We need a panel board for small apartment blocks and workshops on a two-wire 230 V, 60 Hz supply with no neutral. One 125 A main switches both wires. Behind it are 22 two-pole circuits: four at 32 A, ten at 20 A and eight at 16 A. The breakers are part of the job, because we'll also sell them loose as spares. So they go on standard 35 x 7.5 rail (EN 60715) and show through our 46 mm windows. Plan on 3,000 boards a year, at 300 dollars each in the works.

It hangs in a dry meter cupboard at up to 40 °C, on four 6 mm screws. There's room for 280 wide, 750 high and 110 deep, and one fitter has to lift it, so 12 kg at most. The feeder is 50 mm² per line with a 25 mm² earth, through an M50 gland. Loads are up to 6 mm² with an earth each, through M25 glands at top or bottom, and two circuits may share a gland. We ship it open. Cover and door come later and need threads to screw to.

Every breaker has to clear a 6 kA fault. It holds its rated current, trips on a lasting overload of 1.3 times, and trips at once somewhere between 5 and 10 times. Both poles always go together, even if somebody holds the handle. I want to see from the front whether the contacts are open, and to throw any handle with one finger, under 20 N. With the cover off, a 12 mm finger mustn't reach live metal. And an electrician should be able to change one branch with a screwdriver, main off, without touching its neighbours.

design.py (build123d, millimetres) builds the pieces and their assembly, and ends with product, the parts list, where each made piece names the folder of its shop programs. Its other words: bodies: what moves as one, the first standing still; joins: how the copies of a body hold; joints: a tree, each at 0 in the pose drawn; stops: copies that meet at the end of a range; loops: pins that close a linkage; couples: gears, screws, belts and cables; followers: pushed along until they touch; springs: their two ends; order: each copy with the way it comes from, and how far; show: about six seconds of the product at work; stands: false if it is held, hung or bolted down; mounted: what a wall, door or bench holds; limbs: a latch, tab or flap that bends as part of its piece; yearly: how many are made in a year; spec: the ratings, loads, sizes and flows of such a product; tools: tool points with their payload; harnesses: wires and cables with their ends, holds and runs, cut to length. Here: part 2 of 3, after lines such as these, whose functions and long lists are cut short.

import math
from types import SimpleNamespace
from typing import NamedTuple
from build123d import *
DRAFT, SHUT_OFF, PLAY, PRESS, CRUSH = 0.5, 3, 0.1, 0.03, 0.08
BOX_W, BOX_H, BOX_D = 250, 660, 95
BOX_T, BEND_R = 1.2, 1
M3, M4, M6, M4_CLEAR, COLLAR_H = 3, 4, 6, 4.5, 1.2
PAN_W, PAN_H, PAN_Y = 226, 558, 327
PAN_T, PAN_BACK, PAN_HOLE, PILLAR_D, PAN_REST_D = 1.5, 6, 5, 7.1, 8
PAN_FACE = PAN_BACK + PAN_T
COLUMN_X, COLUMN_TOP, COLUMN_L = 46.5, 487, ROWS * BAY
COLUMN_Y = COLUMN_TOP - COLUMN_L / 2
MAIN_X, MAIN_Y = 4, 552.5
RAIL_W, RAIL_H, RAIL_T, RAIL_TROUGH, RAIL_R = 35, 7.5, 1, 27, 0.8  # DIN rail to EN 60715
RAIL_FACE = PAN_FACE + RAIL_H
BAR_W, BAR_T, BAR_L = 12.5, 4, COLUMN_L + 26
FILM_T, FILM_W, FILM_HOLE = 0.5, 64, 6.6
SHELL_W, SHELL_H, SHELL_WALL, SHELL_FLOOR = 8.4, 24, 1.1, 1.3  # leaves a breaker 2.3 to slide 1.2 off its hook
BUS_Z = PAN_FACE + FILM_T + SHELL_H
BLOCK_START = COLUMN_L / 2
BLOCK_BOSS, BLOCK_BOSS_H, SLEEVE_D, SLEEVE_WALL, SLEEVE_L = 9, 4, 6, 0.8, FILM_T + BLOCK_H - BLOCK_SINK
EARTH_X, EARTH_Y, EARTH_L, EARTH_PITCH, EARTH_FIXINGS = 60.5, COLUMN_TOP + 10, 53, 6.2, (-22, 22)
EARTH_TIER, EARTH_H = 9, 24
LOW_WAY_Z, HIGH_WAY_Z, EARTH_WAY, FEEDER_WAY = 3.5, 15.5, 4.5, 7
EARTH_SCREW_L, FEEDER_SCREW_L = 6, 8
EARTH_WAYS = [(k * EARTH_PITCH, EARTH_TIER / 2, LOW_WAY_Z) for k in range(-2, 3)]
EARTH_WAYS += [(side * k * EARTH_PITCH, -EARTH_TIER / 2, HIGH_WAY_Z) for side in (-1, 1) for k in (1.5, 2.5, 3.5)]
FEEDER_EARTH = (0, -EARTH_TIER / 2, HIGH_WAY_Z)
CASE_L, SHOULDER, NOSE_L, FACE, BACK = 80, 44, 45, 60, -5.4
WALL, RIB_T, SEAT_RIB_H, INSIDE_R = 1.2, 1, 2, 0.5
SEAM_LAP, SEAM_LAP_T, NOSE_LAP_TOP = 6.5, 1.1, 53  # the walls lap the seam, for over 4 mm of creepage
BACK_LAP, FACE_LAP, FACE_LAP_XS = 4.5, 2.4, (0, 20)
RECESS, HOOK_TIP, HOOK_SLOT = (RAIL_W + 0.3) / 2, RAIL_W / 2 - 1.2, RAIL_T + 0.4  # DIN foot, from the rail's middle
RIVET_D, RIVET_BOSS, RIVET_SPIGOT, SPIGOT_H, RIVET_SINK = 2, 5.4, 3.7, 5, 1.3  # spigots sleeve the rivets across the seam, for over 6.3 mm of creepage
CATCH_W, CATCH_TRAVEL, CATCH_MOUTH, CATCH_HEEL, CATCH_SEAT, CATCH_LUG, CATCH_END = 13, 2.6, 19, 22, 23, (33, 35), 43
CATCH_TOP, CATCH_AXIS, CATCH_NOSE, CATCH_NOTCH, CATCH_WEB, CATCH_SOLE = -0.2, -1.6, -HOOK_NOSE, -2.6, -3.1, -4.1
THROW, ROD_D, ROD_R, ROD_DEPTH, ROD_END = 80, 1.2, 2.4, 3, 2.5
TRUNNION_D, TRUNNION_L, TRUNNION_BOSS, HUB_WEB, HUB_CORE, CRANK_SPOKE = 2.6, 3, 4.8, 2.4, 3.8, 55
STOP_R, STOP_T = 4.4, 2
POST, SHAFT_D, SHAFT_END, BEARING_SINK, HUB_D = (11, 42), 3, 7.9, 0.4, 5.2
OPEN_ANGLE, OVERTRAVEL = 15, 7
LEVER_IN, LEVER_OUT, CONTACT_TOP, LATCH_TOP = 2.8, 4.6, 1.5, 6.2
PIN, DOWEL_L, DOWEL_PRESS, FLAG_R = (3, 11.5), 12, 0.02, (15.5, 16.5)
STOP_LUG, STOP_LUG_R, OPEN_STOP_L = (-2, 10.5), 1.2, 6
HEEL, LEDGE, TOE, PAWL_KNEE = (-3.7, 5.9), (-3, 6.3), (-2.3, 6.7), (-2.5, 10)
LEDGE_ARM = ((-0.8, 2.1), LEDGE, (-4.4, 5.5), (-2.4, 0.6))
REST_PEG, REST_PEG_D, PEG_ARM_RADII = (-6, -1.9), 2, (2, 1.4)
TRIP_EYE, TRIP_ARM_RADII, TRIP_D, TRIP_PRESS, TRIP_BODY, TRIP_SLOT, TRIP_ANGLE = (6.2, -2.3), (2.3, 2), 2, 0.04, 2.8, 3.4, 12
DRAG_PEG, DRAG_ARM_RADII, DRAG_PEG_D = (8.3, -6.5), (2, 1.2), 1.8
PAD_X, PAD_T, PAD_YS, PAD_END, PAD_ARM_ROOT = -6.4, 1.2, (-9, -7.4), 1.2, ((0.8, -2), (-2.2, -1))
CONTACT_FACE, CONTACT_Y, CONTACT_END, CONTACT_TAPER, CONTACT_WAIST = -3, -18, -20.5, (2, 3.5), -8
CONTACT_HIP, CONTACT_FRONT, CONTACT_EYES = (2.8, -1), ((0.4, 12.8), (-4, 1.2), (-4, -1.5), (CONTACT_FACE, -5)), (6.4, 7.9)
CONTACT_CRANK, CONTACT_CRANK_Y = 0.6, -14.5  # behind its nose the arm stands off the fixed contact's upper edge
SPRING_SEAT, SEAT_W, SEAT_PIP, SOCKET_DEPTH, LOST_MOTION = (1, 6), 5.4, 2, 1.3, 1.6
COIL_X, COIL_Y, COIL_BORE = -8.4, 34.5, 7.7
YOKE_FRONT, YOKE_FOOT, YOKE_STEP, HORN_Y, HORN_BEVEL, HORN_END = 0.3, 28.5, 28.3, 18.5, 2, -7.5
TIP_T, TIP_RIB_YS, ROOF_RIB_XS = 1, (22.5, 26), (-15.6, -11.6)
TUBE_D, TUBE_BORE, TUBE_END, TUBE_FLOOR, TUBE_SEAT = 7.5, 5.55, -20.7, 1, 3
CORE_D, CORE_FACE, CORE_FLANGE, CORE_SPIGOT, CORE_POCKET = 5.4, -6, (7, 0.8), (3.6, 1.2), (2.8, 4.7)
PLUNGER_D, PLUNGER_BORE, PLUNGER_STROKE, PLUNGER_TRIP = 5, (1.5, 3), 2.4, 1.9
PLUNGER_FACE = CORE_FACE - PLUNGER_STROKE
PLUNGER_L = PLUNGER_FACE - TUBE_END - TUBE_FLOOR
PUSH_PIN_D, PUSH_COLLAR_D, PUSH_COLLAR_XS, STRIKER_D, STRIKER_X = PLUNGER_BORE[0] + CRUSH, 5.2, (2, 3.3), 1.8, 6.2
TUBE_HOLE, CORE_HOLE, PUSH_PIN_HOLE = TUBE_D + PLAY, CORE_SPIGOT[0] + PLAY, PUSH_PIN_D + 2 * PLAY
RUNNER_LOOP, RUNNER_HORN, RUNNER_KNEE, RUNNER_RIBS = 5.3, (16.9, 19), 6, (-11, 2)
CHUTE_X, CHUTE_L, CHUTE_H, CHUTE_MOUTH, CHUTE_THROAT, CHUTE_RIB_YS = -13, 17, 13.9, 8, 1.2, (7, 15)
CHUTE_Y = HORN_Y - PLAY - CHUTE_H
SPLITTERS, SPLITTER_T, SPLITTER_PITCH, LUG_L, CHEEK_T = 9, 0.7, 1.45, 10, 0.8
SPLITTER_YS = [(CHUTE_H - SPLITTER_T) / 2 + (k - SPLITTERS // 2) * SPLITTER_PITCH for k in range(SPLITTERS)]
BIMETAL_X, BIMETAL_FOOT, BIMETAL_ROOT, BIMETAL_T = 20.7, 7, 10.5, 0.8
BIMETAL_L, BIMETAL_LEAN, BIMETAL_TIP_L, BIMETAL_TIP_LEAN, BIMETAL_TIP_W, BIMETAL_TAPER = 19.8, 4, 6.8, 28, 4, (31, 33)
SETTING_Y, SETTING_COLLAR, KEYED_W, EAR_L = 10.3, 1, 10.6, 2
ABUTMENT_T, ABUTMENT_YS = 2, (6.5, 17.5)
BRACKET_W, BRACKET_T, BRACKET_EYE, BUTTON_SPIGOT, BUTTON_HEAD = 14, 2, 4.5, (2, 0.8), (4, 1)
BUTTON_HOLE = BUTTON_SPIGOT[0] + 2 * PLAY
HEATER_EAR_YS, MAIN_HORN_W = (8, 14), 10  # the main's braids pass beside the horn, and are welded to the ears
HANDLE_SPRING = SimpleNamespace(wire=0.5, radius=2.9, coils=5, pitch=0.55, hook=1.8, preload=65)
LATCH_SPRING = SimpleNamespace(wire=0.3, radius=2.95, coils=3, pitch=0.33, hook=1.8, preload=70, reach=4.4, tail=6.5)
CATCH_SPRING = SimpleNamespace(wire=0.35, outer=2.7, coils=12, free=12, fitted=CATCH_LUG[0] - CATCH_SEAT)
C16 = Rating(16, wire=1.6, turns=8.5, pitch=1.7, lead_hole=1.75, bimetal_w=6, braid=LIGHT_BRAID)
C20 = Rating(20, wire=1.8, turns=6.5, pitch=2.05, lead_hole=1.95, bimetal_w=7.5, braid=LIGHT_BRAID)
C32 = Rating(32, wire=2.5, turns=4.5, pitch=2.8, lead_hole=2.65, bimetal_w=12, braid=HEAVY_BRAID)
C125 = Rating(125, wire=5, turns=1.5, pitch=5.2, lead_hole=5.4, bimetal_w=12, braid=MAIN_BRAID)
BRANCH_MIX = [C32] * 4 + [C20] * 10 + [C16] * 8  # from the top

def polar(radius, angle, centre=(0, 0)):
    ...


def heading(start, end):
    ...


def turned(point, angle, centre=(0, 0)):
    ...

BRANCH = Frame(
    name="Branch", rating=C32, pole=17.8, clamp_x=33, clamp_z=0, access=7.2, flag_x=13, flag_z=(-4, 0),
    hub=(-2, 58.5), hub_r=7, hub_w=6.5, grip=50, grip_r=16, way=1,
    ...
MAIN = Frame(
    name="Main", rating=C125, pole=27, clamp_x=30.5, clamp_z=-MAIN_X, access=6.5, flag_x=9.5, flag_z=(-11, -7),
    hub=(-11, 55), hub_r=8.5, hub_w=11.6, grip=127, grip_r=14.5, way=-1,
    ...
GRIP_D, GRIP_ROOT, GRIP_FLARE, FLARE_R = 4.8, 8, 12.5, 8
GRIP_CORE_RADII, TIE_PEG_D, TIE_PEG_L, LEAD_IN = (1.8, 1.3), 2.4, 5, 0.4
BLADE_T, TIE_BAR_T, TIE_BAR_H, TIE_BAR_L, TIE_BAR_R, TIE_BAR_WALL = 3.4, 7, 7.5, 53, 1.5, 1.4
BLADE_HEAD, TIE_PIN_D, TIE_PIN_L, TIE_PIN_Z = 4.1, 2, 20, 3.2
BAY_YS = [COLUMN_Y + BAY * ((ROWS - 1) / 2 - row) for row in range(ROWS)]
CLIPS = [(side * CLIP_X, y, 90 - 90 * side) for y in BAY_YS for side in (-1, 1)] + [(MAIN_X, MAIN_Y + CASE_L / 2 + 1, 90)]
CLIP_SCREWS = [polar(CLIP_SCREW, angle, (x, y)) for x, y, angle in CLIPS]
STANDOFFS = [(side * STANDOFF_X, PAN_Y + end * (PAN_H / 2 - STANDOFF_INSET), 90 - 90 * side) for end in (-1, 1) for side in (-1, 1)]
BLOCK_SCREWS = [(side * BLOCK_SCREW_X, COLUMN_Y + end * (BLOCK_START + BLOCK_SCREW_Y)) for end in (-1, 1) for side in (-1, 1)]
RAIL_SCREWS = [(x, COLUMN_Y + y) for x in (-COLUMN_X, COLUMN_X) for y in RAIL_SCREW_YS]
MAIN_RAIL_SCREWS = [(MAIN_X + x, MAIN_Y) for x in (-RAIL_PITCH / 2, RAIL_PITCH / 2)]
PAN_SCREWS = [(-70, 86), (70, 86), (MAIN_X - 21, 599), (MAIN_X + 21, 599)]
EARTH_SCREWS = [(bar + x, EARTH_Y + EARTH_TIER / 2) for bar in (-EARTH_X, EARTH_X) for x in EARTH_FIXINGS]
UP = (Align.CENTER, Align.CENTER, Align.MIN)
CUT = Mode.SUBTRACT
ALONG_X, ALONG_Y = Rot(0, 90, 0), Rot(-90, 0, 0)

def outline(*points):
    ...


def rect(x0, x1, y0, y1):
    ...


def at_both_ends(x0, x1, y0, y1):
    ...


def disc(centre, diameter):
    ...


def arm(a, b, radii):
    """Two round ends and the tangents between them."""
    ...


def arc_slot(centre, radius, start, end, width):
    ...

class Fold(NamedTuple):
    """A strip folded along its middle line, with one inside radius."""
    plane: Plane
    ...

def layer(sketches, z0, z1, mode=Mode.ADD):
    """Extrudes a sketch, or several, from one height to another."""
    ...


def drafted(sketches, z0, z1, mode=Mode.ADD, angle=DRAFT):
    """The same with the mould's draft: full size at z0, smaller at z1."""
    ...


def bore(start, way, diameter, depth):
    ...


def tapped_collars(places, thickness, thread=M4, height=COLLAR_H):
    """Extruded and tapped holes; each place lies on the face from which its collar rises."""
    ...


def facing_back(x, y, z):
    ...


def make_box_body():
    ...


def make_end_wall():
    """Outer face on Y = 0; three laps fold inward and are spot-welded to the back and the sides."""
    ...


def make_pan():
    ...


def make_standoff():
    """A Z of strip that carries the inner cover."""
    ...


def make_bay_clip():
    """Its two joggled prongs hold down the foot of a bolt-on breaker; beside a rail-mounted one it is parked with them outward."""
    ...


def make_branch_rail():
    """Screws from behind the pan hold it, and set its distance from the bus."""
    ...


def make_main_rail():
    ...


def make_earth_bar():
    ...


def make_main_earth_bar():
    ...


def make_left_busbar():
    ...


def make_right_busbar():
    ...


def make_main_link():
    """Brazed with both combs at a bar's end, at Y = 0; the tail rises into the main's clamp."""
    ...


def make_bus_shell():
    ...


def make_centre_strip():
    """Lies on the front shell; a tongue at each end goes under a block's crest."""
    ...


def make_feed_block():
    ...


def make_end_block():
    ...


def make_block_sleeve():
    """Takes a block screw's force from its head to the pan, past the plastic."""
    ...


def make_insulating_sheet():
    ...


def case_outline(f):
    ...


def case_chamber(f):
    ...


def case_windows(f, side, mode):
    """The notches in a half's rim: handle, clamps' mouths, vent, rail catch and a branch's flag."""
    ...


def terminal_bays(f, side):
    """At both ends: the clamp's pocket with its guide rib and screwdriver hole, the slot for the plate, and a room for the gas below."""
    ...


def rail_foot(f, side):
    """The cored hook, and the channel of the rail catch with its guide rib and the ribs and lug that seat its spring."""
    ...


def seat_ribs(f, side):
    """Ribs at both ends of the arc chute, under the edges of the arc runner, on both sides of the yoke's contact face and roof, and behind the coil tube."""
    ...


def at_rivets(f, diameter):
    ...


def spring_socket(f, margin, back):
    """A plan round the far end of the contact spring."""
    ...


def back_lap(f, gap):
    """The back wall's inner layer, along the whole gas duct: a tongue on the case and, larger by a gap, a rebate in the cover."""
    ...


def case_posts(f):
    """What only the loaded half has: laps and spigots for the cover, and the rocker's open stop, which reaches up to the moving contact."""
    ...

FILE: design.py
def cover_sockets(f):
    """Sockets for the spigots, and ribs that keep the pawl on its pin, the contact spring in its socket and the main's dowel and rod in their holes."""
    rest = heading((0, 0), PIN)
    drafted(at_rivets(f, RIVET_SPIGOT + 2 * PLAY), 0, SPIGOT_H + 2 * PLAY, CUT)
    drafted(arc_slot(f.post, math.hypot(*PIN) + f.pin_d / 2, rest - OVERTRAVEL, rest + OPEN_ANGLE, WALL), f.floor, LEVER_OUT + 2 * PLAY)
    drafted(spring_socket(f, -WALL, -PLAY), f.floor, f.spring.outer / 2 + 4 * PLAY)
    if f is MAIN:
        drafted(rect(f.hub[0] + f.hub_r, f.pin[0] + HUB_D / 2, f.rod_eye[1], f.rod_eye[1] + WALL), f.floor, f.rod_z + ROD_D / 2 + 3 * PLAY)


def face_lap(f):
    """The main's cover lines the face over the moving contact, and reaches across the seam up to the rocker."""
    inside = FACE - WALL
    for gap, reach, angle in ((-WALL / 2, f.floor, -DRAFT), (PLAY, -FACE_LAP, DRAFT)):
        drafted(rect(*FACE_LAP_XS, inside - SEAM_LAP_T, inside - gap), 0, reach, angle=angle)


def rivet_sinks(f, side):
    outside = side * f.pole / 2
    layer(at_rivets(f, RIVET_SPIGOT + 2 * PLAY), outside - side * RIVET_SINK, outside, CUT)


def case_half(f, side, inner=False):
    """One half of a pole's case, parted at Z = 0: side -1 is the case that is loaded, 1 its cover. An inner half lies between the poles; in a branch it is one side of the partition."""
    outside, floor, swing = side * f.pole / 2, side * f.floor, heading((0, 0), TRIP_EYE)
    with BuildPart() as half:
        drafted(case_outline(f), *((outside, 0) if inner and f is BRANCH else (0, outside)))
        drafted(case_chamber(f), 0, floor, CUT)
        terminal_bays(f, side)
        if side > 0:
            drafted(back_lap(f, PLAY), 0, floor, CUT)
        case_windows(f, side, CUT)
        rail_foot(f, side)
        seat_ribs(f, side)

        # The handle's bearing and stop, the rocker's bearing, and between the poles the slot in which the trip pin swings
        drafted(disc(f.hub, TRUNNION_BOSS), floor, side * (f.hub_w / 2 + PLAY))
        layer(disc(f.hub, TRUNNION_D + 2 * PLAY), 0, floor, CUT)
        drafted(arc_slot(f.hub, STOP_R, *f.stop, STOP_T), floor, side * PLAY)
        boss, reach = (2 * (LATCH_SPRING.radius + LATCH_SPRING.wire), LATCH_TOP) if side > 0 else (HUB_D, LEVER_OUT)
        drafted(disc(f.post, boss), floor, side * (reach + PLAY))  # the cover's boss keeps the latch's spring on its hub
        layer(disc(f.post, SHAFT_D + (PLAY if side > 0 else 2 * PLAY)), 0, floor + side * BEARING_SINK, CUT)  # the shaft tapers toward the cover
        if inner:
            layer(arc_slot(f.post, math.hypot(*TRIP_EYE), swing - OVERTRAVEL, swing + OPEN_ANGLE + TRIP_ANGLE, TRIP_SLOT), floor, outside, CUT)

        if side < 0:
            case_posts(f)
        else:
            cover_sockets(f)
            if f is MAIN:
                face_lap(f)
        drafted(at_rivets(f, RIVET_D + 3 * PLAY), SPIGOT_H, outside, CUT)
        if not inner:
            rivet_sinks(f, side)
            if side < 0:  # for the hook of the handle's spring
                layer(disc(f.crank_pin, ROD_D + PLAY), floor, outside, CUT)
    return half.part


def make_branch_case():
    return case_half(BRANCH, -1)


def make_branch_partition():
    """The first pole's cover and the second pole's case in one."""
    with BuildPart() as partition:
        add([case_half(BRANCH, 1, inner=True), Pos(Z=BRANCH.pole) * case_half(BRANCH, -1, inner=True)])
    return partition.part


def make_branch_cover():
    return case_half(BRANCH, 1)


def make_main_case():
    return case_half(MAIN, -1)


def make_main_inner_cover():
    return case_half(MAIN, 1, inner=True)


def make_main_inner_case():
    return case_half(MAIN, -1, inner=True)


def make_main_cover():
    return case_half(MAIN, 1)


def make_rail_catch():
    """Its nose snaps behind the rail's lip; a screwdriver in the notch of its tail draws it back so far that the breaker slides off its hook."""
    with BuildPart() as catch:
        with BuildSketch(mode=Mode.PRIVATE) as profile:
            Polygon((HOOK_TIP, -HOOK_SLOT), (HOOK_TIP, CATCH_NOSE), (CATCH_MOUTH, BACK), (CATCH_HEEL, BACK), (CATCH_HEEL, CATCH_SOLE),
                    (CATCH_END, CATCH_SOLE), (CATCH_END, CATCH_TOP), (RECESS, CATCH_TOP), (RECESS, -HOOK_SLOT), align=None)
            add(rect(CATCH_SEAT, CATCH_LUG[1], CATCH_WEB, 0), mode=CUT)
            add(rect(CASE_L / 2, CATCH_END - WALL, CATCH_NOTCH, 0), mode=CUT)
            chamfer(profile.vertices().sort_by_distance((CATCH_SEAT, CATCH_TOP))[0], LEAD_IN)
        pockets = [rect(x0, x1, CATCH_WEB, CATCH_TOP - RIB_T) for x0, x1 in ((CATCH_MOUTH, CATCH_SEAT - WALL), (CATCH_LUG[1] + RIB_T, CASE_L / 2 - RIB_T))]
        for side in (-1, 1):
            drafted(profile.sketch, 0, side * CATCH_W / 2)
            drafted(pockets, side * CATCH_W / 2, side * WALL / 2, CUT)
    return catch.part


# Handles: about their own axis, with the grip along X

def handle_hub(f):
    """Adds the cored drum with its trunnions, blind holes for rod and spring, and the groove whose ends are the stops."""
    half, (off, on, crank) = f.hub_w / 2, (angle - f.grip for angle in (*f.stop, f.crank))
    slack = f.way * math.degrees(2.5 * PLAY / STOP_R)
    inner, outer = HUB_CORE / 2, f.hub_r - WALL
    core = arc_slot((0, 0), (inner + outer) / 2, crank + CRANK_SPOKE, crank + 360 - CRANK_SPOKE, outer - inner)
    groove = arc_slot((0, 0), STOP_R, off - slack, on - f.way * THROW + slack, STOP_T + 4 * PLAY)
    for side, depth in ((1, ROD_DEPTH + PLAY), (-1, HANDLE_SPRING.hook)):
        drafted(disc((0, 0), 2 * f.hub_r), 0, side * half)
        drafted(core, side * half, side * HUB_WEB / 2, CUT)
        drafted(groove, 0, side * half, CUT, -DRAFT)
        drafted(disc((0, 0), TRUNNION_D), side * half, side * (half + TRUNNION_L))
        drafted(disc(polar(f.crank_r, crank), ROD_D + PLAY), side * half, side * (half - depth), CUT)


def branch_handle(pegged):
    """The two handles of a breaker are tied by a peg on one, pressed into the other's hollow grip."""
    f = BRANCH
    half, wide, root, grip = f.hub_w / 2, f.pole / 2, f.hub_r + 2 * PLAY, (f.grip_r, 0)
    with BuildPart() as handle:
        for side in (-1, 1):
            drafted(arm((f.hub_r - GRIP_ROOT / 4, 0), grip, (GRIP_ROOT / 2, GRIP_D / 2)), 0, side * wide)
            drafted(arm((root + GRIP_CORE_RADII[0], 0), (GRIP_FLARE, 0), GRIP_CORE_RADII), side * wide, side * HUB_WEB / 2, CUT)
        with BuildSketch(Plane.XZ):  # the lever flares from the drum to the pole's width
            with BuildLine():
                neck = Polyline((GRIP_FLARE, wide), (0, wide), (0, half), (root, half))
                RadiusArc(neck @ 0, neck @ 1, FLARE_R)
            make_face()
            mirror(about=Plane.XZ)
        extrude(amount=GRIP_ROOT, both=True, mode=CUT)
        for side in (-1,) if pegged else (-1, 1):
            drafted(disc(grip, TIE_PEG_D - PRESS), side * wide, side * HUB_WEB / 2, CUT)
        if pegged:
            drafted(disc(grip, TIE_PEG_D), wide, wide + TIE_PEG_L)
            chamfer(handle.edges().group_by(Axis.Z)[-1], LEAD_IN)
        handle_hub(f)
    return handle.part


def make_branch_handle():
    return branch_handle(True)


def make_branch_socket_handle():
    return branch_handle(False)


def make_main_handle():
    """The head of its blade fills a pocket of the tie bar, and is pinned there."""
    f = MAIN
    mouth = f.grip_r - TIE_BAR_H / 2
    with BuildPart() as handle:
        with BuildSketch(mode=Mode.PRIVATE) as blade:
            add([rect(0, mouth, -BLADE_T / 2, BLADE_T / 2), rect(mouth, mouth + TIE_BAR_H - TIE_BAR_WALL, -BLADE_HEAD / 2, BLADE_HEAD / 2)])
            chamfer(blade.vertices().group_by(Axis.X)[-1], LEAD_IN)
        for side in (-1, 1):
            drafted(blade.sketch, 0, side * f.hub_w / 2)
        with Locations((mouth + TIE_PIN_Z, 0)):
            Hole(TIE_PIN_D / 2)
        handle_hub(f)
    return handle.part


def tie_bar_moulding():
    """A cap with a pocket for each main handle, cored out between them and at its ends."""
    end, half = TIE_BAR_L / 2, (BLADE_HEAD + PLAY) / 2
    near, far = ((MAIN.pole + side * MAIN.hub_w) / 2 + side * 2 * PLAY for side in (-1, 1))
    pockets = [*at_both_ends(near, far, -half, half), *at_both_ends(far + TIE_BAR_WALL, end - TIE_BAR_WALL, -half, half),
               rect(TIE_BAR_WALL - near, near - TIE_BAR_WALL, -half, half)]
    with BuildPart() as bar:
        drafted(rect(-end, end, -TIE_BAR_T / 2, TIE_BAR_T / 2), 0, TIE_BAR_H)
        fillet(bar.edges().filter_by(Axis.X).group_by(Axis.Z)[-1], TIE_BAR_R)
        drafted(pockets, 0, TIE_BAR_H - TIE_BAR_WALL, CUT)
    return bar.part


def make_tie_bar():
    """From each end a spring pin runs through a handle's blade and the ribs on both sides of it."""
    with BuildPart() as bar:
        add(tie_bar_moulding())
        for end in (-1, 1):
            bore((end * TIE_BAR_L / 2, 0, TIE_PIN_Z), (-end, 0, 0), TIE_PIN_D, TIE_PIN_L + TIE_PIN_D)
    return bar.part


class Winding(NamedTuple):
    """A torsion spring about Z: a hook on the X axis that points down, a leg, the turns, and a tail that may end in a hook."""
    size: SimpleNamespace
    way: int
    reach: float
    low: float
    sweep: float
    tail: float
    hooks: tuple

    @property
    def high(self):
        return self.low + self.size.coils * self.size.pitch

    def legs(self):
        """The corners of both ends, each from its tip to the turns."""
        first = self.way * math.degrees(math.acos(self.size.radius / self.reach))
        last = first + self.way * self.sweep
        start, end = polar(self.size.radius, first), polar(self.size.radius, last)
        tip = polar(self.tail, last + self.way * 90, end)
        hook = [(*tip, self.high + self.hooks[1])] if self.hooks[1] else []
        return [(self.reach, 0, self.low - self.hooks[0]), (self.reach, 0, self.low), (*start, self.low)], [*hook, (*tip, self.high), (*end, self.high)]


def torsion_spring(winding):
    s = winding.size
    with BuildPart() as spring:
        for side, mode in ((1, Mode.ADD), (-1, CUT)):
            layer(disc((0, 0), 2 * s.radius + side * s.pitch), winding.low - s.pitch / 2, winding.high + s.pitch / 2, mode)
        for corners in winding.legs():
            with BuildLine() as leg:
                if len(corners) > 2:
                    FilletPolyline(corners, radius=2 * s.wire)
                else:
                    Line(corners)
            with BuildSketch(Plane(corners[0], z_dir=Vector(corners[1]) - Vector(corners[0]))):
                Circle(s.wire / 2)
            sweep(path=leg.wire())
    return spring.part


def handle_winding(f):
    """Round the case's bearing, hooked in the floor and in the drum; it throws a tripped handle to OFF, which lifts the pawls over their ledges."""
    s = HANDLE_SPRING
    low, lead = -f.hub_w / 2 - 1 - s.coils * s.pitch, math.acos(s.radius / f.crank_r)
    return Winding(s, f.way, f.crank_r, low, 360 * s.coils - 2 * math.degrees(lead), f.crank_r * math.sin(lead), (low + f.floor + 1, s.hook))


def latch_winding():
    """Round the latch's hub, hooked in its arm, with the tail on the rocker's peg; it holds the latch against that peg."""
    s = LATCH_SPRING
    first = heading((0, 0), TRIP_EYE) - math.degrees(math.acos(s.radius / s.reach))
    last = heading((0, 0), REST_PEG) + math.degrees(math.acos((s.radius + (s.wire + REST_PEG_D) / 2) / math.hypot(*REST_PEG)))
    return Winding(s, -1, s.reach, LEVER_OUT + 4 * PLAY, 360 * s.coils + first - last, s.tail, (s.hook, 0))


def make_branch_handle_spring():
    return torsion_spring(handle_winding(BRANCH))


def make_main_handle_spring():
    return torsion_spring(handle_winding(MAIN))


def make_latch_spring():
    return torsion_spring(latch_winding())


# Mechanism

def rod(f):
    """The link of spring wire, from the handle's crank at X = 0 to the pawl."""
    start = (0, 0, f.hub_w / 2 - ROD_DEPTH)
    with BuildPart() as link:
        with BuildLine() as path:
            FilletPolyline(start, (0, 0, f.rod_z), (f.rod_l, 0, f.rod_z), (f.rod_l, 0, ROD_END), radius=ROD_R)
        with BuildSketch(Plane(start)):
            Circle(ROD_D / 2)
        sweep(path=path.wire())
    return link.part


def make_branch_rod():
    return rod(BRANCH)


def make_main_rod():
    return rod(MAIN)


def rocker(f):
    """Its shaft runs in case and cover. Pawl and moving contact hang on one pin, a steel dowel in the main; the rim is the flag, and shuts the window at ON and OFF."""
    with BuildPart() as lever:
        with BuildSketch(mode=Mode.PRIVATE) as sector:
            Circle(FLAG_R[1])
            Polygon((0, 0), *[polar(2 * FLAG_R[1], angle) for angle in f.flag], align=None, mode=Mode.INTERSECT)
        with BuildSketch(Plane.XY.offset(-LEVER_OUT)):
            add([sector.sketch, arm((0, 0), PIN, (HUB_D / 2, HUB_D / 2)), arm((0, 0), REST_PEG, PEG_ARM_RADII)])
        extrude(amount=LEVER_OUT - LEVER_IN)
        with BuildSketch(mode=Mode.PRIVATE) as rim:
            add(sector.sketch)
            Circle(FLAG_R[0], mode=CUT)
        for end in (f.flag_z[0] - 2 * PLAY, *([LEVER_IN] if f is BRANCH else [])):
            drafted(rim.sketch, -LEVER_IN, end)
        layer([disc((0, 0), HUB_D), arm(PIN, STOP_LUG, (HUB_D / 2, STOP_LUG_R))], -LEVER_OUT, f.contact_seat)
        layer(disc((0, 0), SHAFT_D), -SHAFT_END, -LEVER_OUT)
        drafted(disc((0, 0), SHAFT_D), f.contact_seat, SHAFT_END)
        chamfer(lever.edges().group_by(Axis.Z)[-1], 2 * PLAY)
        drafted(disc(REST_PEG, REST_PEG_D + PLAY), -LEVER_IN, LATCH_TOP + RIB_T)
        if f is MAIN:
            drafted(disc(PIN, HUB_D), -LEVER_OUT, LEVER_OUT - DOWEL_L - WALL)
            layer(disc(PIN, f.pin_d - DOWEL_PRESS), LEVER_OUT - DOWEL_L, LEVER_OUT, CUT)
        else:
            layer(disc(PIN, f.pin_d), f.contact_seat, LEVER_OUT)
    return lever.part


def make_branch_rocker():
    return rocker(BRANCH)


def make_main_rocker():
    return rocker(MAIN)


def pawl(f):
    """The rod's push leans its toe on the latch's ledge, and at OFF the rod pulls 0.5 further than it takes to lift it clear, more than the play in its pins. The blind hole keeps the rod off the moving contact."""
    with BuildPart() as lever:
        layer(arm(PIN, f.eye, (HUB_D / 2, f.eye_r)), CONTACT_TOP + PLAY, LEVER_OUT)
        layer(outline(HEEL, TOE, PIN, PAWL_KNEE), LEVER_IN, LEVER_OUT)
        with Locations(PIN):
            Hole(f.pin_d / 2 + PLAY)
        layer(disc(f.eye, ROD_D + PLAY), ROD_END - PLAY, LEVER_OUT, CUT)
    return lever.part


def make_branch_pawl():
    return pawl(BRANCH)


def make_main_pawl():
    return pawl(MAIN)


def latch_lever():
    """Adds a latch: ledge for the pawl, pad for the push pin's collar, peg behind the bimetal, and a shoulder that rests on the rocker's peg."""
    pad_y, shoulder = PAD_YS[0], REST_PEG[1] - REST_PEG_D / 2
    pad_arm = outline(*PAD_ARM_ROOT, (REST_PEG[0] + REST_PEG_D, shoulder), (PAD_X, shoulder), (PAD_X, pad_y), (PAD_X + PAD_T, pad_y))
    layer([outline(*LEDGE_ARM), pad_arm, arm((0, 0), TRIP_EYE, TRIP_ARM_RADII), arm((0, 0), DRAG_PEG, DRAG_ARM_RADII)], LEVER_IN, LEVER_OUT)
    drafted([rect(PAD_X, PAD_X + PAD_T, *PAD_YS), disc(DRAG_PEG, DRAG_PEG_D)], LEVER_IN, PAD_END)
    for end in (CONTACT_TOP + PLAY, LATCH_TOP):
        drafted(disc((0, 0), HUB_D), LEVER_OUT, end)
        drafted(disc((0, 0), SHAFT_D + 1.5 * PLAY), LEVER_OUT, end, CUT, -DRAFT)


def pin_latch(f):
    """The first pole's latch. Its trip pin is pressed into the second pole's, so that both trip as one and share a spring."""
    with BuildPart() as latch:
        latch_lever()
        drafted(disc(TRIP_EYE, TRIP_BODY), LEVER_OUT, f.pole + LEVER_IN)
        layer(disc(TRIP_EYE, TRIP_D), f.pole + LEVER_IN, f.pole + LEVER_OUT + LEAD_IN)
        chamfer(latch.edges().group_by(Axis.Z)[-1], LEAD_IN)
        layer(disc(polar(LATCH_SPRING.reach, heading((0, 0), TRIP_EYE)), RIB_T), LEVER_IN, LEVER_OUT, CUT)
    return latch.part


def make_branch_pin_latch():
    return pin_latch(BRANCH)


def make_main_pin_latch():
    return pin_latch(MAIN)


def make_latch():
    """The second pole's. The flats of its hexagonal eye grip the trip pin, too lightly to crack it, and the cover's boss keeps it on."""
    with BuildPart() as latch:
        latch_lever()
        with BuildSketch():
            with Locations(TRIP_EYE):
                RegularPolygon((TRIP_D - TRIP_PRESS) / 2, 6, major_radius=False)
        extrude(amount=LEVER_OUT, mode=CUT)
    return latch.part


def moving_contact(f):
    """Hangs on the rocker's pin. Its oversize hole rests on the shaft until the contacts touch; one spring presses and opens them."""
    seat = [turned((SPRING_SEAT[0], SPRING_SEAT[1] + y), -OPEN_ANGLE) for y in (-SEAT_W / 2, 0, SEAT_W / 2)]
    eye = polar(LOST_MOTION / 2, heading((0, 0), PIN) + 90)
    with BuildPart() as contact:
        with BuildSketch(Plane.XY.offset(CONTACT_TOP)):
            Polygon((CONTACT_FACE, CONTACT_END), (f.contact_back - CONTACT_TAPER[0], CONTACT_END), (f.contact_back, CONTACT_END + CONTACT_TAPER[1]),
                    (f.contact_back + CONTACT_CRANK, CONTACT_CRANK_Y), (f.contact_back, CONTACT_WAIST), CONTACT_HIP, seat[0], seat[2], PIN, *CONTACT_FRONT,
                    (CONTACT_FACE, CONTACT_WAIST), (CONTACT_FACE + CONTACT_CRANK, CONTACT_CRANK_Y), (CONTACT_FACE, CONTACT_Y), align=None)
            add([disc(PIN, CONTACT_EYES[0]), disc(eye, CONTACT_EYES[1]), disc(seat[1], SEAT_PIP)])
            add([disc(PIN, f.pin_d + PLAY), disc(eye, SHAFT_D + LOST_MOTION)], mode=CUT)
        extrude(amount=-f.contact_t)
    return contact.part


def make_branch_moving_contact():
    return moving_contact(BRANCH)


def make_main_moving_contact():
    return moving_contact(MAIN)


def coil_spring(size):
    with BuildPart() as spring:
        Cylinder(size.outer / 2, size.fitted, align=UP)
        Hole(size.outer / 2 - size.wire)
    return spring.part


def make_branch_contact_spring():
    return coil_spring(BRANCH.spring)


def make_main_contact_spring():
    return coil_spring(MAIN.spring)


def make_branch_plunger_spring():
    return coil_spring(BRANCH.plunger_spring)


def make_main_plunger_spring():
    return coil_spring(MAIN.plunger_spring)


def make_catch_spring():
    return coil_spring(CATCH_SPRING)


# Magnetic trip and fixed contact

def yoke_fold(f):
    t = f.yoke_t
    rear, front, face = f.yoke_rear - t / 2, YOKE_FRONT + t / 2, POST[0] + CONTACT_FACE - TIP_T - t / 2
    top, horn = f.yoke_top - t / 2, HORN_Y + t / 2
    path = [(rear, YOKE_FOOT), (rear, top), (front, top), (front, YOKE_STEP), (face, YOKE_STEP),
            (face, horn + HORN_BEVEL), (face - HORN_BEVEL, horn), (HORN_END, horn)]
    return Fold(Plane.XY, [(x + f.shift, y) for x, y in path], t, t / 2)


def yoke_notch(f, rating):
    """X and Z of the coil's front lead in the horn."""
    return f.shift + rating.lead_x(1, HORN_Y + f.yoke_t / 2), rating.radius


def yoke(f, rating):
    """Closes the magnet over the coil, carries the fixed contact and runs on as the arc horn."""
    t, (x, z) = f.yoke_t, yoke_notch(f, rating)
    with BuildPart() as frame:
        extrude(yoke_fold(f).section(), amount=f.inside / 2, both=True)
        bore((f.yoke_rear + f.shift, COIL_Y, 0), (-1, 0, 0), TUBE_HOLE, t)
        bore((YOKE_FRONT + f.shift, COIL_Y, 0), (1, 0, 0), CORE_HOLE, t)
        with BuildSketch(Plane.XZ.offset(-HORN_Y - t / 2)):  # notch for the coil's lead
            with Locations((x, z + f.pole / 2)):
                SlotCenterToCenter(f.pole, rating.lead_hole, rotation=90)
        extrude(amount=t, both=True, mode=CUT)
    return frame.part


def make_yoke_16a():
    return yoke(BRANCH, C16)


def make_yoke_20a():
    return yoke(BRANCH, C20)


def make_yoke_32a():
    return yoke(BRANCH, C32)


def make_yoke_125a():
    return yoke(MAIN, C125)


def contact_tip(f):
    with BuildPart() as tip:
        Box(*f.tip, TIP_T, align=UP)
    return tip.part


def make_branch_contact_tip():
    return contact_tip(BRANCH)


def make_main_contact_tip():
    return contact_tip(MAIN)


def lead_drops(f, rating):
    """How far the leads reach down from the coil's axis: through the terminal, and through the yoke."""
    return [COIL_Y - y - rating.slope * rating.wire / 2 for y in (f.plate_y, HORN_Y)]


def coil(f, rating):
    """Wound about Z from the plane Z = 0; both leads leave toward -Y."""
    with BuildPart() as winding:
        with BuildLine() as path:
            turns = Helix(rating.pitch, rating.turns * rating.pitch, rating.radius)
        with BuildSketch(Plane(turns @ 0, z_dir=turns % 0)):
            Circle(rating.wire / 2)
        sweep(path=path.wire(), is_frenet=True)
        for end, drop in zip(winding.faces().filter_by(GeomType.PLANE).sort_by(Axis.Z), lead_drops(f, rating)):
            extrude(end, amount=drop * math.hypot(1, rating.slope))
    return winding.part


def make_coil_16a():
    return coil(BRANCH, C16)


def make_coil_20a():
    return coil(BRANCH, C20)


def make_coil_32a():
    return coil(BRANCH, C32)


def make_coil_125a():
    return coil(MAIN, C125)


def make_coil_tube():
    """Guides the plunger, and holds the core's flange against the yoke."""
    length = YOKE_FRONT - CORE_FLANGE[1] - TUBE_END
    with BuildPart() as tube:
        Cylinder(TUBE_D / 2, TUBE_SEAT, align=UP)
        drafted(disc((0, 0), TUBE_D), TUBE_SEAT, length)
        drafted(disc((0, 0), TUBE_BORE), length, TUBE_FLOOR, CUT)
    return tube.part


def stepped(*steps):
    """Adds round steps of a diameter and a length each, from Z = 0 up."""
    z = 0
    for diameter, length in steps:
        layer(disc((0, 0), diameter), z, z + length)
        z += length


def core_steps():
    return (CORE_D, YOKE_FRONT - CORE_FLANGE[1] - CORE_FACE), CORE_FLANGE, CORE_SPIGOT


def make_fixed_core():
    """The pole that faces the plunger in the middle of the coil; it houses the spring and guides the push pin."""
    with BuildPart() as core:
        stepped(*core_steps())
        Cylinder(CORE_POCKET[0] / 2, CORE_POCKET[1], align=UP, mode=CUT)
        Hole(PUSH_PIN_HOLE / 2)
    return core.part


def make_plunger():
    with BuildPart() as plunger:
        Cylinder(PLUNGER_D / 2, PLUNGER_L, align=UP)
        bore((0, 0, PLUNGER_L), (0, 0, -1), *PLUNGER_BORE)
    return plunger.part


def make_push_pin():
    """An insulator, pressed into the plunger. Its collar frees the latch first; then its nose strikes the moving contact open."""
    tail, (back, front) = PLUNGER_FACE - PLUNGER_BORE[1], PUSH_COLLAR_XS
    with BuildPart() as pin:
        with BuildSketch() as profile:
            add([rect(tail, back, 0, PUSH_PIN_D / 2), rect(back, front, 0, PUSH_COLLAR_D / 2), rect(front, STRIKER_X, 0, STRIKER_D / 2)])
            chamfer(profile.vertices().sort_by_distance((tail, PUSH_PIN_D))[0], 2 * PLAY)
        revolve(axis=Axis.X)
    return pin.part


def terminal_plan(f, end, inner, gap=2 * PLAY):
    """The plate in a clamp, with ears inside the chamber that reach from a gap at its wall to X = inner."""
    return [rect(end * (f.clamp_x + f.cage_l / 2), inner, f.beside_clamp(-1, f.plate_w), f.beside_clamp(1, f.plate_w)),
            rect(end * (f.chamber - gap), inner, -f.inside / 2, f.inside / 2)]


def coil_terminal(f, rating):
    lead = f.shift + rating.lead_x(-1, f.plate_y + f.plate_t / 2)
    with BuildPart() as terminal:
        with BuildSketch(Plane.XZ.offset(-f.plate_y)):
            add(terminal_plan(f, -1, lead + rating.wire / 2 + f.lead_margin))
            add(disc((lead, -rating.radius), rating.lead_hole), mode=CUT)
        extrude(amount=-f.plate_t)
    return terminal.part

def make_coil_terminal_16a():
    return coil_terminal(BRANCH, C16)


def make_coil_terminal_20a():
    return coil_terminal(BRANCH, C20)


def make_coil_terminal_32a():
    return coil_terminal(BRANCH, C32)


def make_coil_terminal_125a():
    return coil_terminal(MAIN, C125)


# Thermal trip and arc chamber

def runner_fold(f):
    t = f.runner_t
    leg, level, sole = BIMETAL_X + t / 2, f.plate_y + t / 2, f.runner_y + t / 2
    head = [(f.clamp_x + f.cage_l / 2, level), (leg, level)] if f is BRANCH else [(leg, f.plate_y + f.plate_t)]
    path = [*head, (leg, RUNNER_LOOP), (RUNNER_HORN[0], RUNNER_LOOP), RUNNER_HORN, (RUNNER_KNEE, sole), (CHUTE_X, sole)]
    return Fold(Plane.XY, [(x + f.shift, y) for x, y in path], t, 0.8 * t)


def runner(f):
    """Its leg carries the bimetal, and is bent by the setting screw. It rises to a horn under the open contact, then runs under the chute as the roof of the gas duct."""
    t = f.runner_t
    with BuildPart() as strip:
        extrude(runner_fold(f).section(), amount=f.runner_w / 2, both=True)
        extrude(rect(CHUTE_X + f.shift, CHUTE_X + f.shift + CHUTE_L, f.runner_y, f.runner_y + t), amount=f.inside / 2, both=True)
        if f is MAIN:
            bore((f.leg_back, SETTING_Y, 0), (-1, 0, 0), BUTTON_HOLE, t)  # seats the thrust button
            horn = rect(CHUTE_X + f.shift + CHUTE_L, f.ear_x + t, 0, f.plate_y) - rect(f.ear_x - t, f.ear_x + t, 0, HEATER_EAR_YS[1])
            for side in (-1, 1):
                layer(horn, side * MAIN_HORN_W / 2, side * f.runner_w, CUT)
            layer(rect(f.ear_x, f.ear_x + t, *HEATER_EAR_YS), -f.inside / 2, f.inside / 2)
        else:
            tapped_collars([Pos(f.leg_back, SETTING_Y) * ALONG_X], t, M3, SETTING_COLLAR)
    return strip.part


def terminal_ears():
    """From and to along X: a branch's load plate is wider on both sides of the chamber's wall."""
    f = BRANCH
    return (f.chamber - PLAY - EAR_L, f.chamber - PLAY), (f.chamber + WALL + PLAY, f.clamp_x + f.cage_l / 2)


def make_branch_bimetal_terminal():
    """Terminal and arc runner in one strip; its ears key it in the wall against the setting screw and the wire."""
    f = BRANCH
    with BuildPart() as terminal:
        add(runner(f))
        layer([rect(*xs, f.plate_y, f.plate_y + f.plate_t) for xs in terminal_ears()], -KEYED_W / 2, KEYED_W / 2)
    return terminal.part


def make_main_bimetal_terminal():
    """Its ears lie between the wall and a rib; the arc runner's leg is brazed to its end, and the setting bracket under it."""
    with BuildPart() as terminal:
        with BuildSketch(Plane.XZ.offset(-MAIN.plate_y)):
            add(terminal_plan(MAIN, 1, MAIN.leg_back, PLAY))
        extrude(amount=-MAIN.plate_t)
    return terminal.part


def make_main_arc_runner():
    """The main's. From the terminal round its loop to the ears for the braids it is the bimetal's heater, of 0.3 milliohm."""
    return runner(MAIN)


def make_main_setting_bracket():
    """Hangs from the main's terminal beside the heater and carries the setting screw, so that the setting's force runs through no plastic."""
    top = MAIN.plate_y - SETTING_Y
    with BuildPart() as bracket:
        layer(rect(-BRACKET_W / 2, BRACKET_W / 2, -BRACKET_EYE, top), 0, BRACKET_T)
        fillet(bracket.edges().filter_by(Axis.Z).group_by(Axis.Y)[0], BRACKET_T)
        Hole(M3 / 2)
    return bracket.part


def make_main_thrust_button():
    """Lies between the heater and the setting screw's tip, and keeps current and heat out of the screw."""
    with BuildPart() as button:
        stepped(BUTTON_SPIGOT, BUTTON_HEAD)
    return button.part


def bimetal_fold():
    root = (BIMETAL_X - BIMETAL_T / 2, BIMETAL_ROOT)
    knee = polar(BIMETAL_L, 90 + BIMETAL_LEAN, root)
    return Fold(Plane.XY, [(root[0], BIMETAL_FOOT), root, knee, polar(BIMETAL_TIP_L, 90 + BIMETAL_TIP_LEAN, knee)], BIMETAL_T, BIMETAL_T)


def bimetal_plan(rating, *lengths):
    """The blade seen flat on, from the places of its foot, of both ends of its taper and of its tip."""
    edge = list(zip(lengths, (rating.bimetal_w / 2, rating.bimetal_w / 2, BIMETAL_TIP_W / 2, BIMETAL_TIP_W / 2)))
    return outline(*[(x, -y) for x, y in edge], *reversed(edge))


def bimetal(rating):
    """It leans off the leg that carries it; its tip is bent to push the latch's peg along the peg's path."""
    with BuildPart() as blade:
        extrude(bimetal_fold().section(), amount=rating.bimetal_w, both=True)
        extrude(Plane.YZ * bimetal_plan(rating, 0, *BIMETAL_TAPER, SHOULDER), amount=CASE_L, mode=Mode.INTERSECT)
    return blade.part


def make_bimetal_16a():
    return bimetal(C16)


def make_bimetal_20a():
    return bimetal(C20)


def make_bimetal_32a():
    return bimetal(C32)


def make_bimetal_125a():
    return bimetal(C125)


def splitter_plate(f):
    """The notch draws the arc in between nine of them, which cut it into ten of about 25 V; a lug on each edge is pressed into a cheek."""
    half = f.inside / 2 - CHEEK_T
    edge = [(CHUTE_L / 2, CHUTE_THROAT / 2), (CHUTE_L, CHUTE_MOUTH / 2), (CHUTE_L, half), (0, half)]
    with BuildPart() as plate:
        with BuildSketch():
            Polygon(*edge, *[(x, -y) for x, y in reversed(edge)], align=None)
            with Locations((CHUTE_L / 2, 0)), GridLocations(0, f.inside - CHEEK_T, 1, 2):
                Rectangle(LUG_L, CHEEK_T)
        extrude(amount=SPLITTER_T)
    return plate.part


def make_branch_splitter_plate():
    return splitter_plate(BRANCH)


def make_main_splitter_plate():
    return splitter_plate(MAIN)


def make_chute_cheek():
    """Holds the splitter plates apart and insulates them from each other; the gas that it gives off cools the arc."""
    with BuildPart() as cheek:
        with BuildSketch():
            Rectangle(CHUTE_L, CHUTE_H, align=Align.MIN)
            with Locations(*[(CHUTE_L / 2, y + SPLITTER_T / 2) for y in SPLITTER_YS]):
                Rectangle(LUG_L - CRUSH, SPLITTER_T, mode=CUT)
        extrude(amount=CHEEK_T)
    return cheek.part


def clamp_cage_fold(f):
    t = f.cage_t
    side, inner, outer = (f.cage_w + t) / 2, f.cage_h + t / 2, f.cage_h + 1.5 * t + PLAY / 2
    return Fold(Plane.ZY, [(side - t - 2 * PLAY, inner), (-side, inner), (-side, -t / 2), (side, -t / 2), (side, outer), (-side, outer)], t, t / 2)


def clamp_cage(f):
    """A folded box, open along X, with its floor on Y = 0; the thread runs through a collar and both laps of the roof. Case-hardened, its floor bears 3 kN on a round wire, the main's 3.7."""
    fold = clamp_cage_fold(f)
    with BuildPart() as cage:
        extrude(fold.section(), amount=f.cage_l / 2, both=True)
        tapped_collars([Pos(Y=fold.path[-1][1] + f.cage_t / 2) * ALONG_Y], f.cage_t, f.screw_d, f.cage_collar)
        bore((0, f.cage_h, 0), (0, 1, 0), f.screw_d, f.cage_t)
    return cage.part


def make_branch_clamp_cage():
    return clamp_cage(BRANCH)


def make_main_clamp_cage():
    return clamp_cage(MAIN)


# Standard parts

def domed_screw(d, length, head_d, head_h, rim_h, top_d):
    """Adds a screw's blank: a shank with a chamfered tip, under a head that is domed from its rim to a flat top."""
    with BuildSketch(Plane.XZ) as profile:
        with BuildLine():
            edge = Polyline((top_d / 2, head_h), (0, head_h), (0, -length), (0.4 * d, -length), (d / 2, 0.1 * d - length), (d / 2, 0), (head_d / 2, 0), (head_d / 2, rim_h))
            RadiusArc(edge @ 0, edge @ 1, head_d / 3)
        make_face()
    revolve(profile.sketch, axis=Axis.Z)


def pan_screw(d, length, head_d=8, head_h=3.1):
    """ISO 7045."""
    with BuildPart() as screw:
        domed_screw(d, length, head_d, head_h, head_h / 2, 1.1 * d)
        with BuildSketch(Plane.XZ, Plane.YZ):  # cross recess
            Polygon((-0.15 * d, 0.3 * head_h), (0.15 * d, 0.3 * head_h), (d / 2, head_h), (-d / 2, head_h), align=None)
        extrude(amount=0.1 * d, both=True, mode=CUT)
    return screw.part


def button_screw(d, length, head_d, head_h, key):
    """ISO 7380."""
    with BuildPart() as screw:
        domed_screw(d, length, head_d, head_h, head_h / 4, d)
        with BuildSketch(Plane.XY.offset(head_h)):
            RegularPolygon(key / 2, 6, major_radius=False)
        extrude(amount=-key / 2, mode=CUT)
    return screw.part


def set_screw(d, length, key):
    """ISO 4026."""
    with BuildPart() as screw:
        layer(disc((0, 0), d), -length, 0)
        with BuildSketch():
            RegularPolygon(key / 2, 6, major_radius=False)
        extrude(amount=-0.6 * d, mode=CUT)
    return screw.part


def make_main_rocker_dowel():
    """ISO 2338."""
    with BuildPart() as dowel:
        Cylinder(MAIN.pin_d / 2, DOWEL_L, align=UP)
        chamfer(dowel.edges().filter_by(GeomType.CIRCLE), MAIN.pin_d / 10)
    return dowel.part


def make_tie_pin(wall=0.4):
    """A coiled spring pin to ISO 8750, as it sits in its hole."""
    with BuildPart() as pin:
        Cylinder(TIE_PIN_D / 2, TIE_PIN_L, align=UP)
        chamfer(pin.edges().filter_by(GeomType.CIRCLE), wall / 2)
        Hole(TIE_PIN_D / 2 - wall)
    return pin.part


def make_pan_pillar():
    """A self-clinching standoff in a hole of its own size: the press sinks its head flush, and the sheet flows into its undercut."""
    with BuildPart() as pillar:
        Cylinder(PILLAR_D / 2, PAN_BACK, align=UP)
        Hole(M4 / 2)
    return pillar.part


def rivet(f, head_d=3.5, head_h=1.2):
    """A solid rivet as set, with a round head at each end."""
    with BuildPart() as pin:
        with BuildSketch(Plane.XZ):
            with BuildLine():
                shank = Polyline((head_d / 2, -f.rivet_grip), (RIVET_D / 2, -f.rivet_grip), (RIVET_D / 2, 0), (head_d / 2, 0))
                axis = Line((0, -f.rivet_grip - head_h), (0, head_h))
                for end in (0, 1):
                    TangentArc(axis @ end, shank @ end, tangent=(1, 0))
            make_face()
        revolve(axis=Axis.Z)
    return pin.part


# Places

def on_wall(x, y, z, turn=0):
    return Plane.XZ.location * Location((x, y, z), (0, 0, turn))


BUS = on_wall(0, COLUMN_Y, BUS_Z)
BUS_SETS = [BUS, BUS * Rot(180, 0, 0)]
EARTH_BARS = [on_wall(x, EARTH_Y, PAN_FACE) for x in (-EARTH_X, EARTH_X)]

# The branches are numbered from the top, odd on the left; the main comes last. L1 runs through the main's left pole and the rear bar to each branch's lower pole
LINES = ("L1", "L2")
BAYS = [on_wall(side * COLUMN_X, y, RAIL_FACE, 90 - 90 * side) for y in BAY_YS for side in (-1, 1)]
BREAKERS = [SimpleNamespace(f=BRANCH, rating=rating, label=f"branch {k}", place=bay * Rot(90, 0, 0), lines=LINES if k % 2 else LINES[::-1])
            for k, (bay, rating) in enumerate(zip(BAYS, BRANCH_MIX, strict=True), 1)]
BREAKERS.append(SimpleNamespace(f=MAIN, rating=C125, label="main", place=on_wall(MAIN_X, MAIN_Y, RAIL_FACE, 90) * Rot(90, 0, 0), lines=LINES))


def pole_places(breaker):
    return [breaker.place * Pos(Z=side * breaker.f.pole / 2) for side in (-1, 1)]


def seats(breaker):
    """Where each kind of piece sits in its pole, with the handle at OFF. The coil's clamp is shut on the bus, the other is open."""
    f = breaker.f
    handle, catch = Pos(*f.hub) * Rot(Z=f.grip), Rot(0, 90 - 90 * f.catch_end, 0)
    post, magnet, chute = Pos(*f.post) * Rot(Z=OPEN_ANGLE), Pos(f.shift, COIL_Y) * ALONG_X, Pos(CHUTE_X + f.shift, CHUTE_Y)
    tie_bar = handle * Pos(f.grip_r - TIE_BAR_H / 2, 0, f.pole / 2) * ALONG_X
    return {
        "pole": [Pos()],
        "handle": [handle],
        "rod": [Pos(*f.crank_pin) * Rot(Z=heading(f.crank_pin, f.rod_eye))],
        "handle spring": [Pos(*f.hub) * Rot(Z=f.crank)],
        "post": [post],
        "pawl": [post * Pos(*PIN) * Rot(Z=-f.lift) * Pos(*PIN).inverse()],
        "dowel": [Pos(*f.pin, LEVER_OUT - DOWEL_L)],
        "latch spring": [post * Rot(Z=heading((0, 0), TRIP_EYE))],
        "spring": [Pos(*f.seat) * ALONG_X],
        "tip": [Pos(f.post[0] + CONTACT_FACE - TIP_T, f.post[1] + CONTACT_Y) * ALONG_X],
        "coil": [magnet * Pos(Z=breaker.rating.lead_x(-1, COIL_Y))],
        "tube": [magnet * Pos(Z=TUBE_END)],
        "plunger": [magnet * Pos(Z=TUBE_END + TUBE_FLOOR)],
        "push pin": [Pos(f.shift, COIL_Y)],
        "plunger spring": [magnet * Pos(Z=PLUNGER_FACE)],
        "core": [magnet * Pos(Z=CORE_FACE)],
        "bimetal": [Pos(f.shift, 0)],
        "splitters": [chute * Pos(Y=y) * ALONG_Y for y in SPLITTER_YS],
        "cheeks": [chute * Pos(Z=z) for z in (-f.inside / 2, f.inside / 2 - CHEEK_T)],
        "setting": [Pos(f.leg_back + BUTTON_HEAD[1] + f.setting_l if f is MAIN else f.chamber - ABUTMENT_T, SETTING_Y) * ALONG_X],
        "button": [Pos(f.leg_back - BUTTON_SPIGOT[1], SETTING_Y) * ALONG_X],
        "bracket": [Pos(f.leg_back + BUTTON_HEAD[1] + PLAY, SETTING_Y) * ALONG_X],
        "cages": [Pos(-f.clamp_x, f.plate_y - f.feed_t, f.clamp_z), Pos(f.clamp_x, f.cage_open, f.clamp_z)],
        "screws": [Pos(end * f.clamp_x, f.head_y, f.clamp_z) * ALONG_Y for end in (-1, 1)],
        "catch": [catch],
        "catch spring": [catch * Pos(CATCH_SEAT, CATCH_AXIS) * ALONG_X],
        "tie bar": [tie_bar],
        "tie pins": [tie_bar * Rot(Z=turn) * Pos(2 * PLAY - TIE_BAR_L / 2, 0, TIE_PIN_Z) * ALONG_X for turn in (180, 0)],
        "rivets": [Pos(x, y, 1.5 * f.pole - RIVET_SINK) for x, y in f.rivets],
    }


def in_poles(piece, seat, kind=None, pole=None):
    """Copies in both poles or in one: of all breakers, or of those with one frame or rating."""
    return [origin * place * piece for b in BREAKERS if kind in (None, b.f, b.rating)
            for k, origin in enumerate(pole_places(b), 1) if pole in (None, k) for place in seats(b)[seat]]


if __name__ == "__main__":
    end_wall, standoff, bay_clip, branch_rail = make_end_wall(), make_standoff(), make_bay_clip(), make_branch_rail()
    bus_shell, left_busbar, right_busbar, main_link = make_bus_shell(), make_left_busbar(), make_right_busbar(), make_main_link()
    earth_screw, feeder_screw, pan_pillar = set_screw(M4, EARTH_SCREW_L, key=2), set_screw(M6, FEEDER_SCREW_L, key=3), make_pan_pillar()
    block_sleeve = make_block_sleeve()
    m4x6, m4x14, m4x35 = (pan_screw(M4, length) for length in (6, 14, 35))
    assembly = Compound(children=[
        on_wall(0, 0, 0) * make_box_body(),  # Box body-1
        on_wall(0, 0, 0) * end_wall,  # End wall-1
        on_wall(0, BOX_H, 0, 180) * end_wall,  # End wall-2
        *[on_wall(x, y, 0) * pan_pillar for x, y in PAN_SCREWS],  # Pan pillar
        on_wall(0, PAN_Y, PAN_BACK) * make_pan(),  # Pan-1
        *[on_wall(x, y, PAN_FACE) * m4x6 for x, y in PAN_SCREWS],  # Pan screw
        *[on_wall(x, y, PAN_FACE, turn) * standoff for x, y, turn in STANDOFFS],  # Standoff
        *[on_wall(x, y, PAN_FACE, turn) * bay_clip for x, y, turn in CLIPS],  # Bay clip
        *[on_wall(x, y, PAN_FACE + BOX_T) * m4x6 for x, y in CLIP_SCREWS],  # Clip screw
        *[on_wall(x, COLUMN_Y, PAN_FACE) * branch_rail for x in (-COLUMN_X, COLUMN_X)],  # Branch rail
        on_wall(MAIN_X, MAIN_Y, PAN_FACE, 90) * make_main_rail(),  # Main rail-1
        *[on_wall(0, 0, 0) * facing_back(x, y, PAN_BACK) * m4x6 for x, y in RAIL_SCREWS],  # Rail screw
        *[on_wall(x, y, PAN_FACE + RAIL_T) * m4x6 for x, y in MAIN_RAIL_SCREWS],  # Main rail screw
        EARTH_BARS[0] * make_main_earth_bar(),  # Main earth bar-1
        EARTH_BARS[1] * make_earth_bar(),  # Earth bar-1
        *[on_wall(x, y, PAN_FACE + EARTH_TIER) * m4x14 for x, y in EARTH_SCREWS],  # Earth bar screw
        *[bar * Pos(*place) * Pos(Z=EARTH_SCREW_L + EARTH_WAY / 2) * earth_screw for bar in EARTH_BARS for place in EARTH_WAYS],  # Earth terminal screw
        EARTH_BARS[0] * Pos(*FEEDER_EARTH) * Pos(Z=FEEDER_SCREW_L + FEEDER_WAY / 2) * feeder_screw,  # Feeder earth screw-1
        on_wall(0, COLUMN_Y, PAN_FACE) * make_insulating_sheet(),  # Insulating sheet-1
        *[place * bus_shell for place in BUS_SETS],  # Bus shell
        *[place * left_busbar for place in BUS_SETS],  # Left busbar
        *[place * right_busbar for place in BUS_SETS],  # Right busbar
        *[BUS * Pos(Y=BAR_L / 2) * Rot(0, turn, 0) * main_link for turn in (0, 180)],  # Main link
        BUS * Pos(Z=SHELL_H) * make_centre_strip(),  # Centre strip-1
        on_wall(0, COLUMN_Y + BLOCK_START, PAN_FACE + FILM_T) * make_feed_block(),  # Feed block-1
        on_wall(0, COLUMN_Y - BLOCK_START, PAN_FACE + FILM_T, 180) * make_end_block(),  # End block-1
        *[on_wall(x, y, PAN_FACE) * block_sleeve for x, y in BLOCK_SCREWS],  # Block sleeve
        *[on_wall(x, y, PAN_FACE + SLEEVE_L) * m4x35 for x, y in BLOCK_SCREWS],  # Block screw
        *in_poles(make_branch_case(), "pole", BRANCH, pole=1),  # Branch case
        *in_poles(make_branch_partition(), "pole", BRANCH, pole=1),  # Branch partition
        *in_poles(make_branch_cover(), "pole", BRANCH, pole=2),  # Branch cover
        *in_poles(make_branch_handle(), "handle", BRANCH, pole=1),  # Branch handle
        *in_poles(make_branch_socket_handle(), "handle", BRANCH, pole=2),  # Branch socket handle
        *in_poles(make_branch_rod(), "rod", BRANCH),  # Branch rod
        *in_poles(make_branch_rocker(), "post", BRANCH),  # Branch rocker
        *in_poles(make_branch_moving_contact(), "post", BRANCH),  # Branch moving contact
        *in_poles(make_branch_contact_spring(), "spring", BRANCH),  # Branch contact spring
        *in_poles(make_yoke_32a(), "pole", C32),  # Yoke 32A
        *in_poles(make_yoke_20a(), "pole", C20),  # Yoke 20A
        *in_poles(make_yoke_16a(), "pole", C16),  # Yoke 16A
        *in_poles(make_branch_contact_tip(), "tip", BRANCH),  # Branch contact tip
        *in_poles(make_coil_32a(), "coil", C32),  # Coil 32A
        *in_poles(make_coil_20a(), "coil", C20),  # Coil 20A
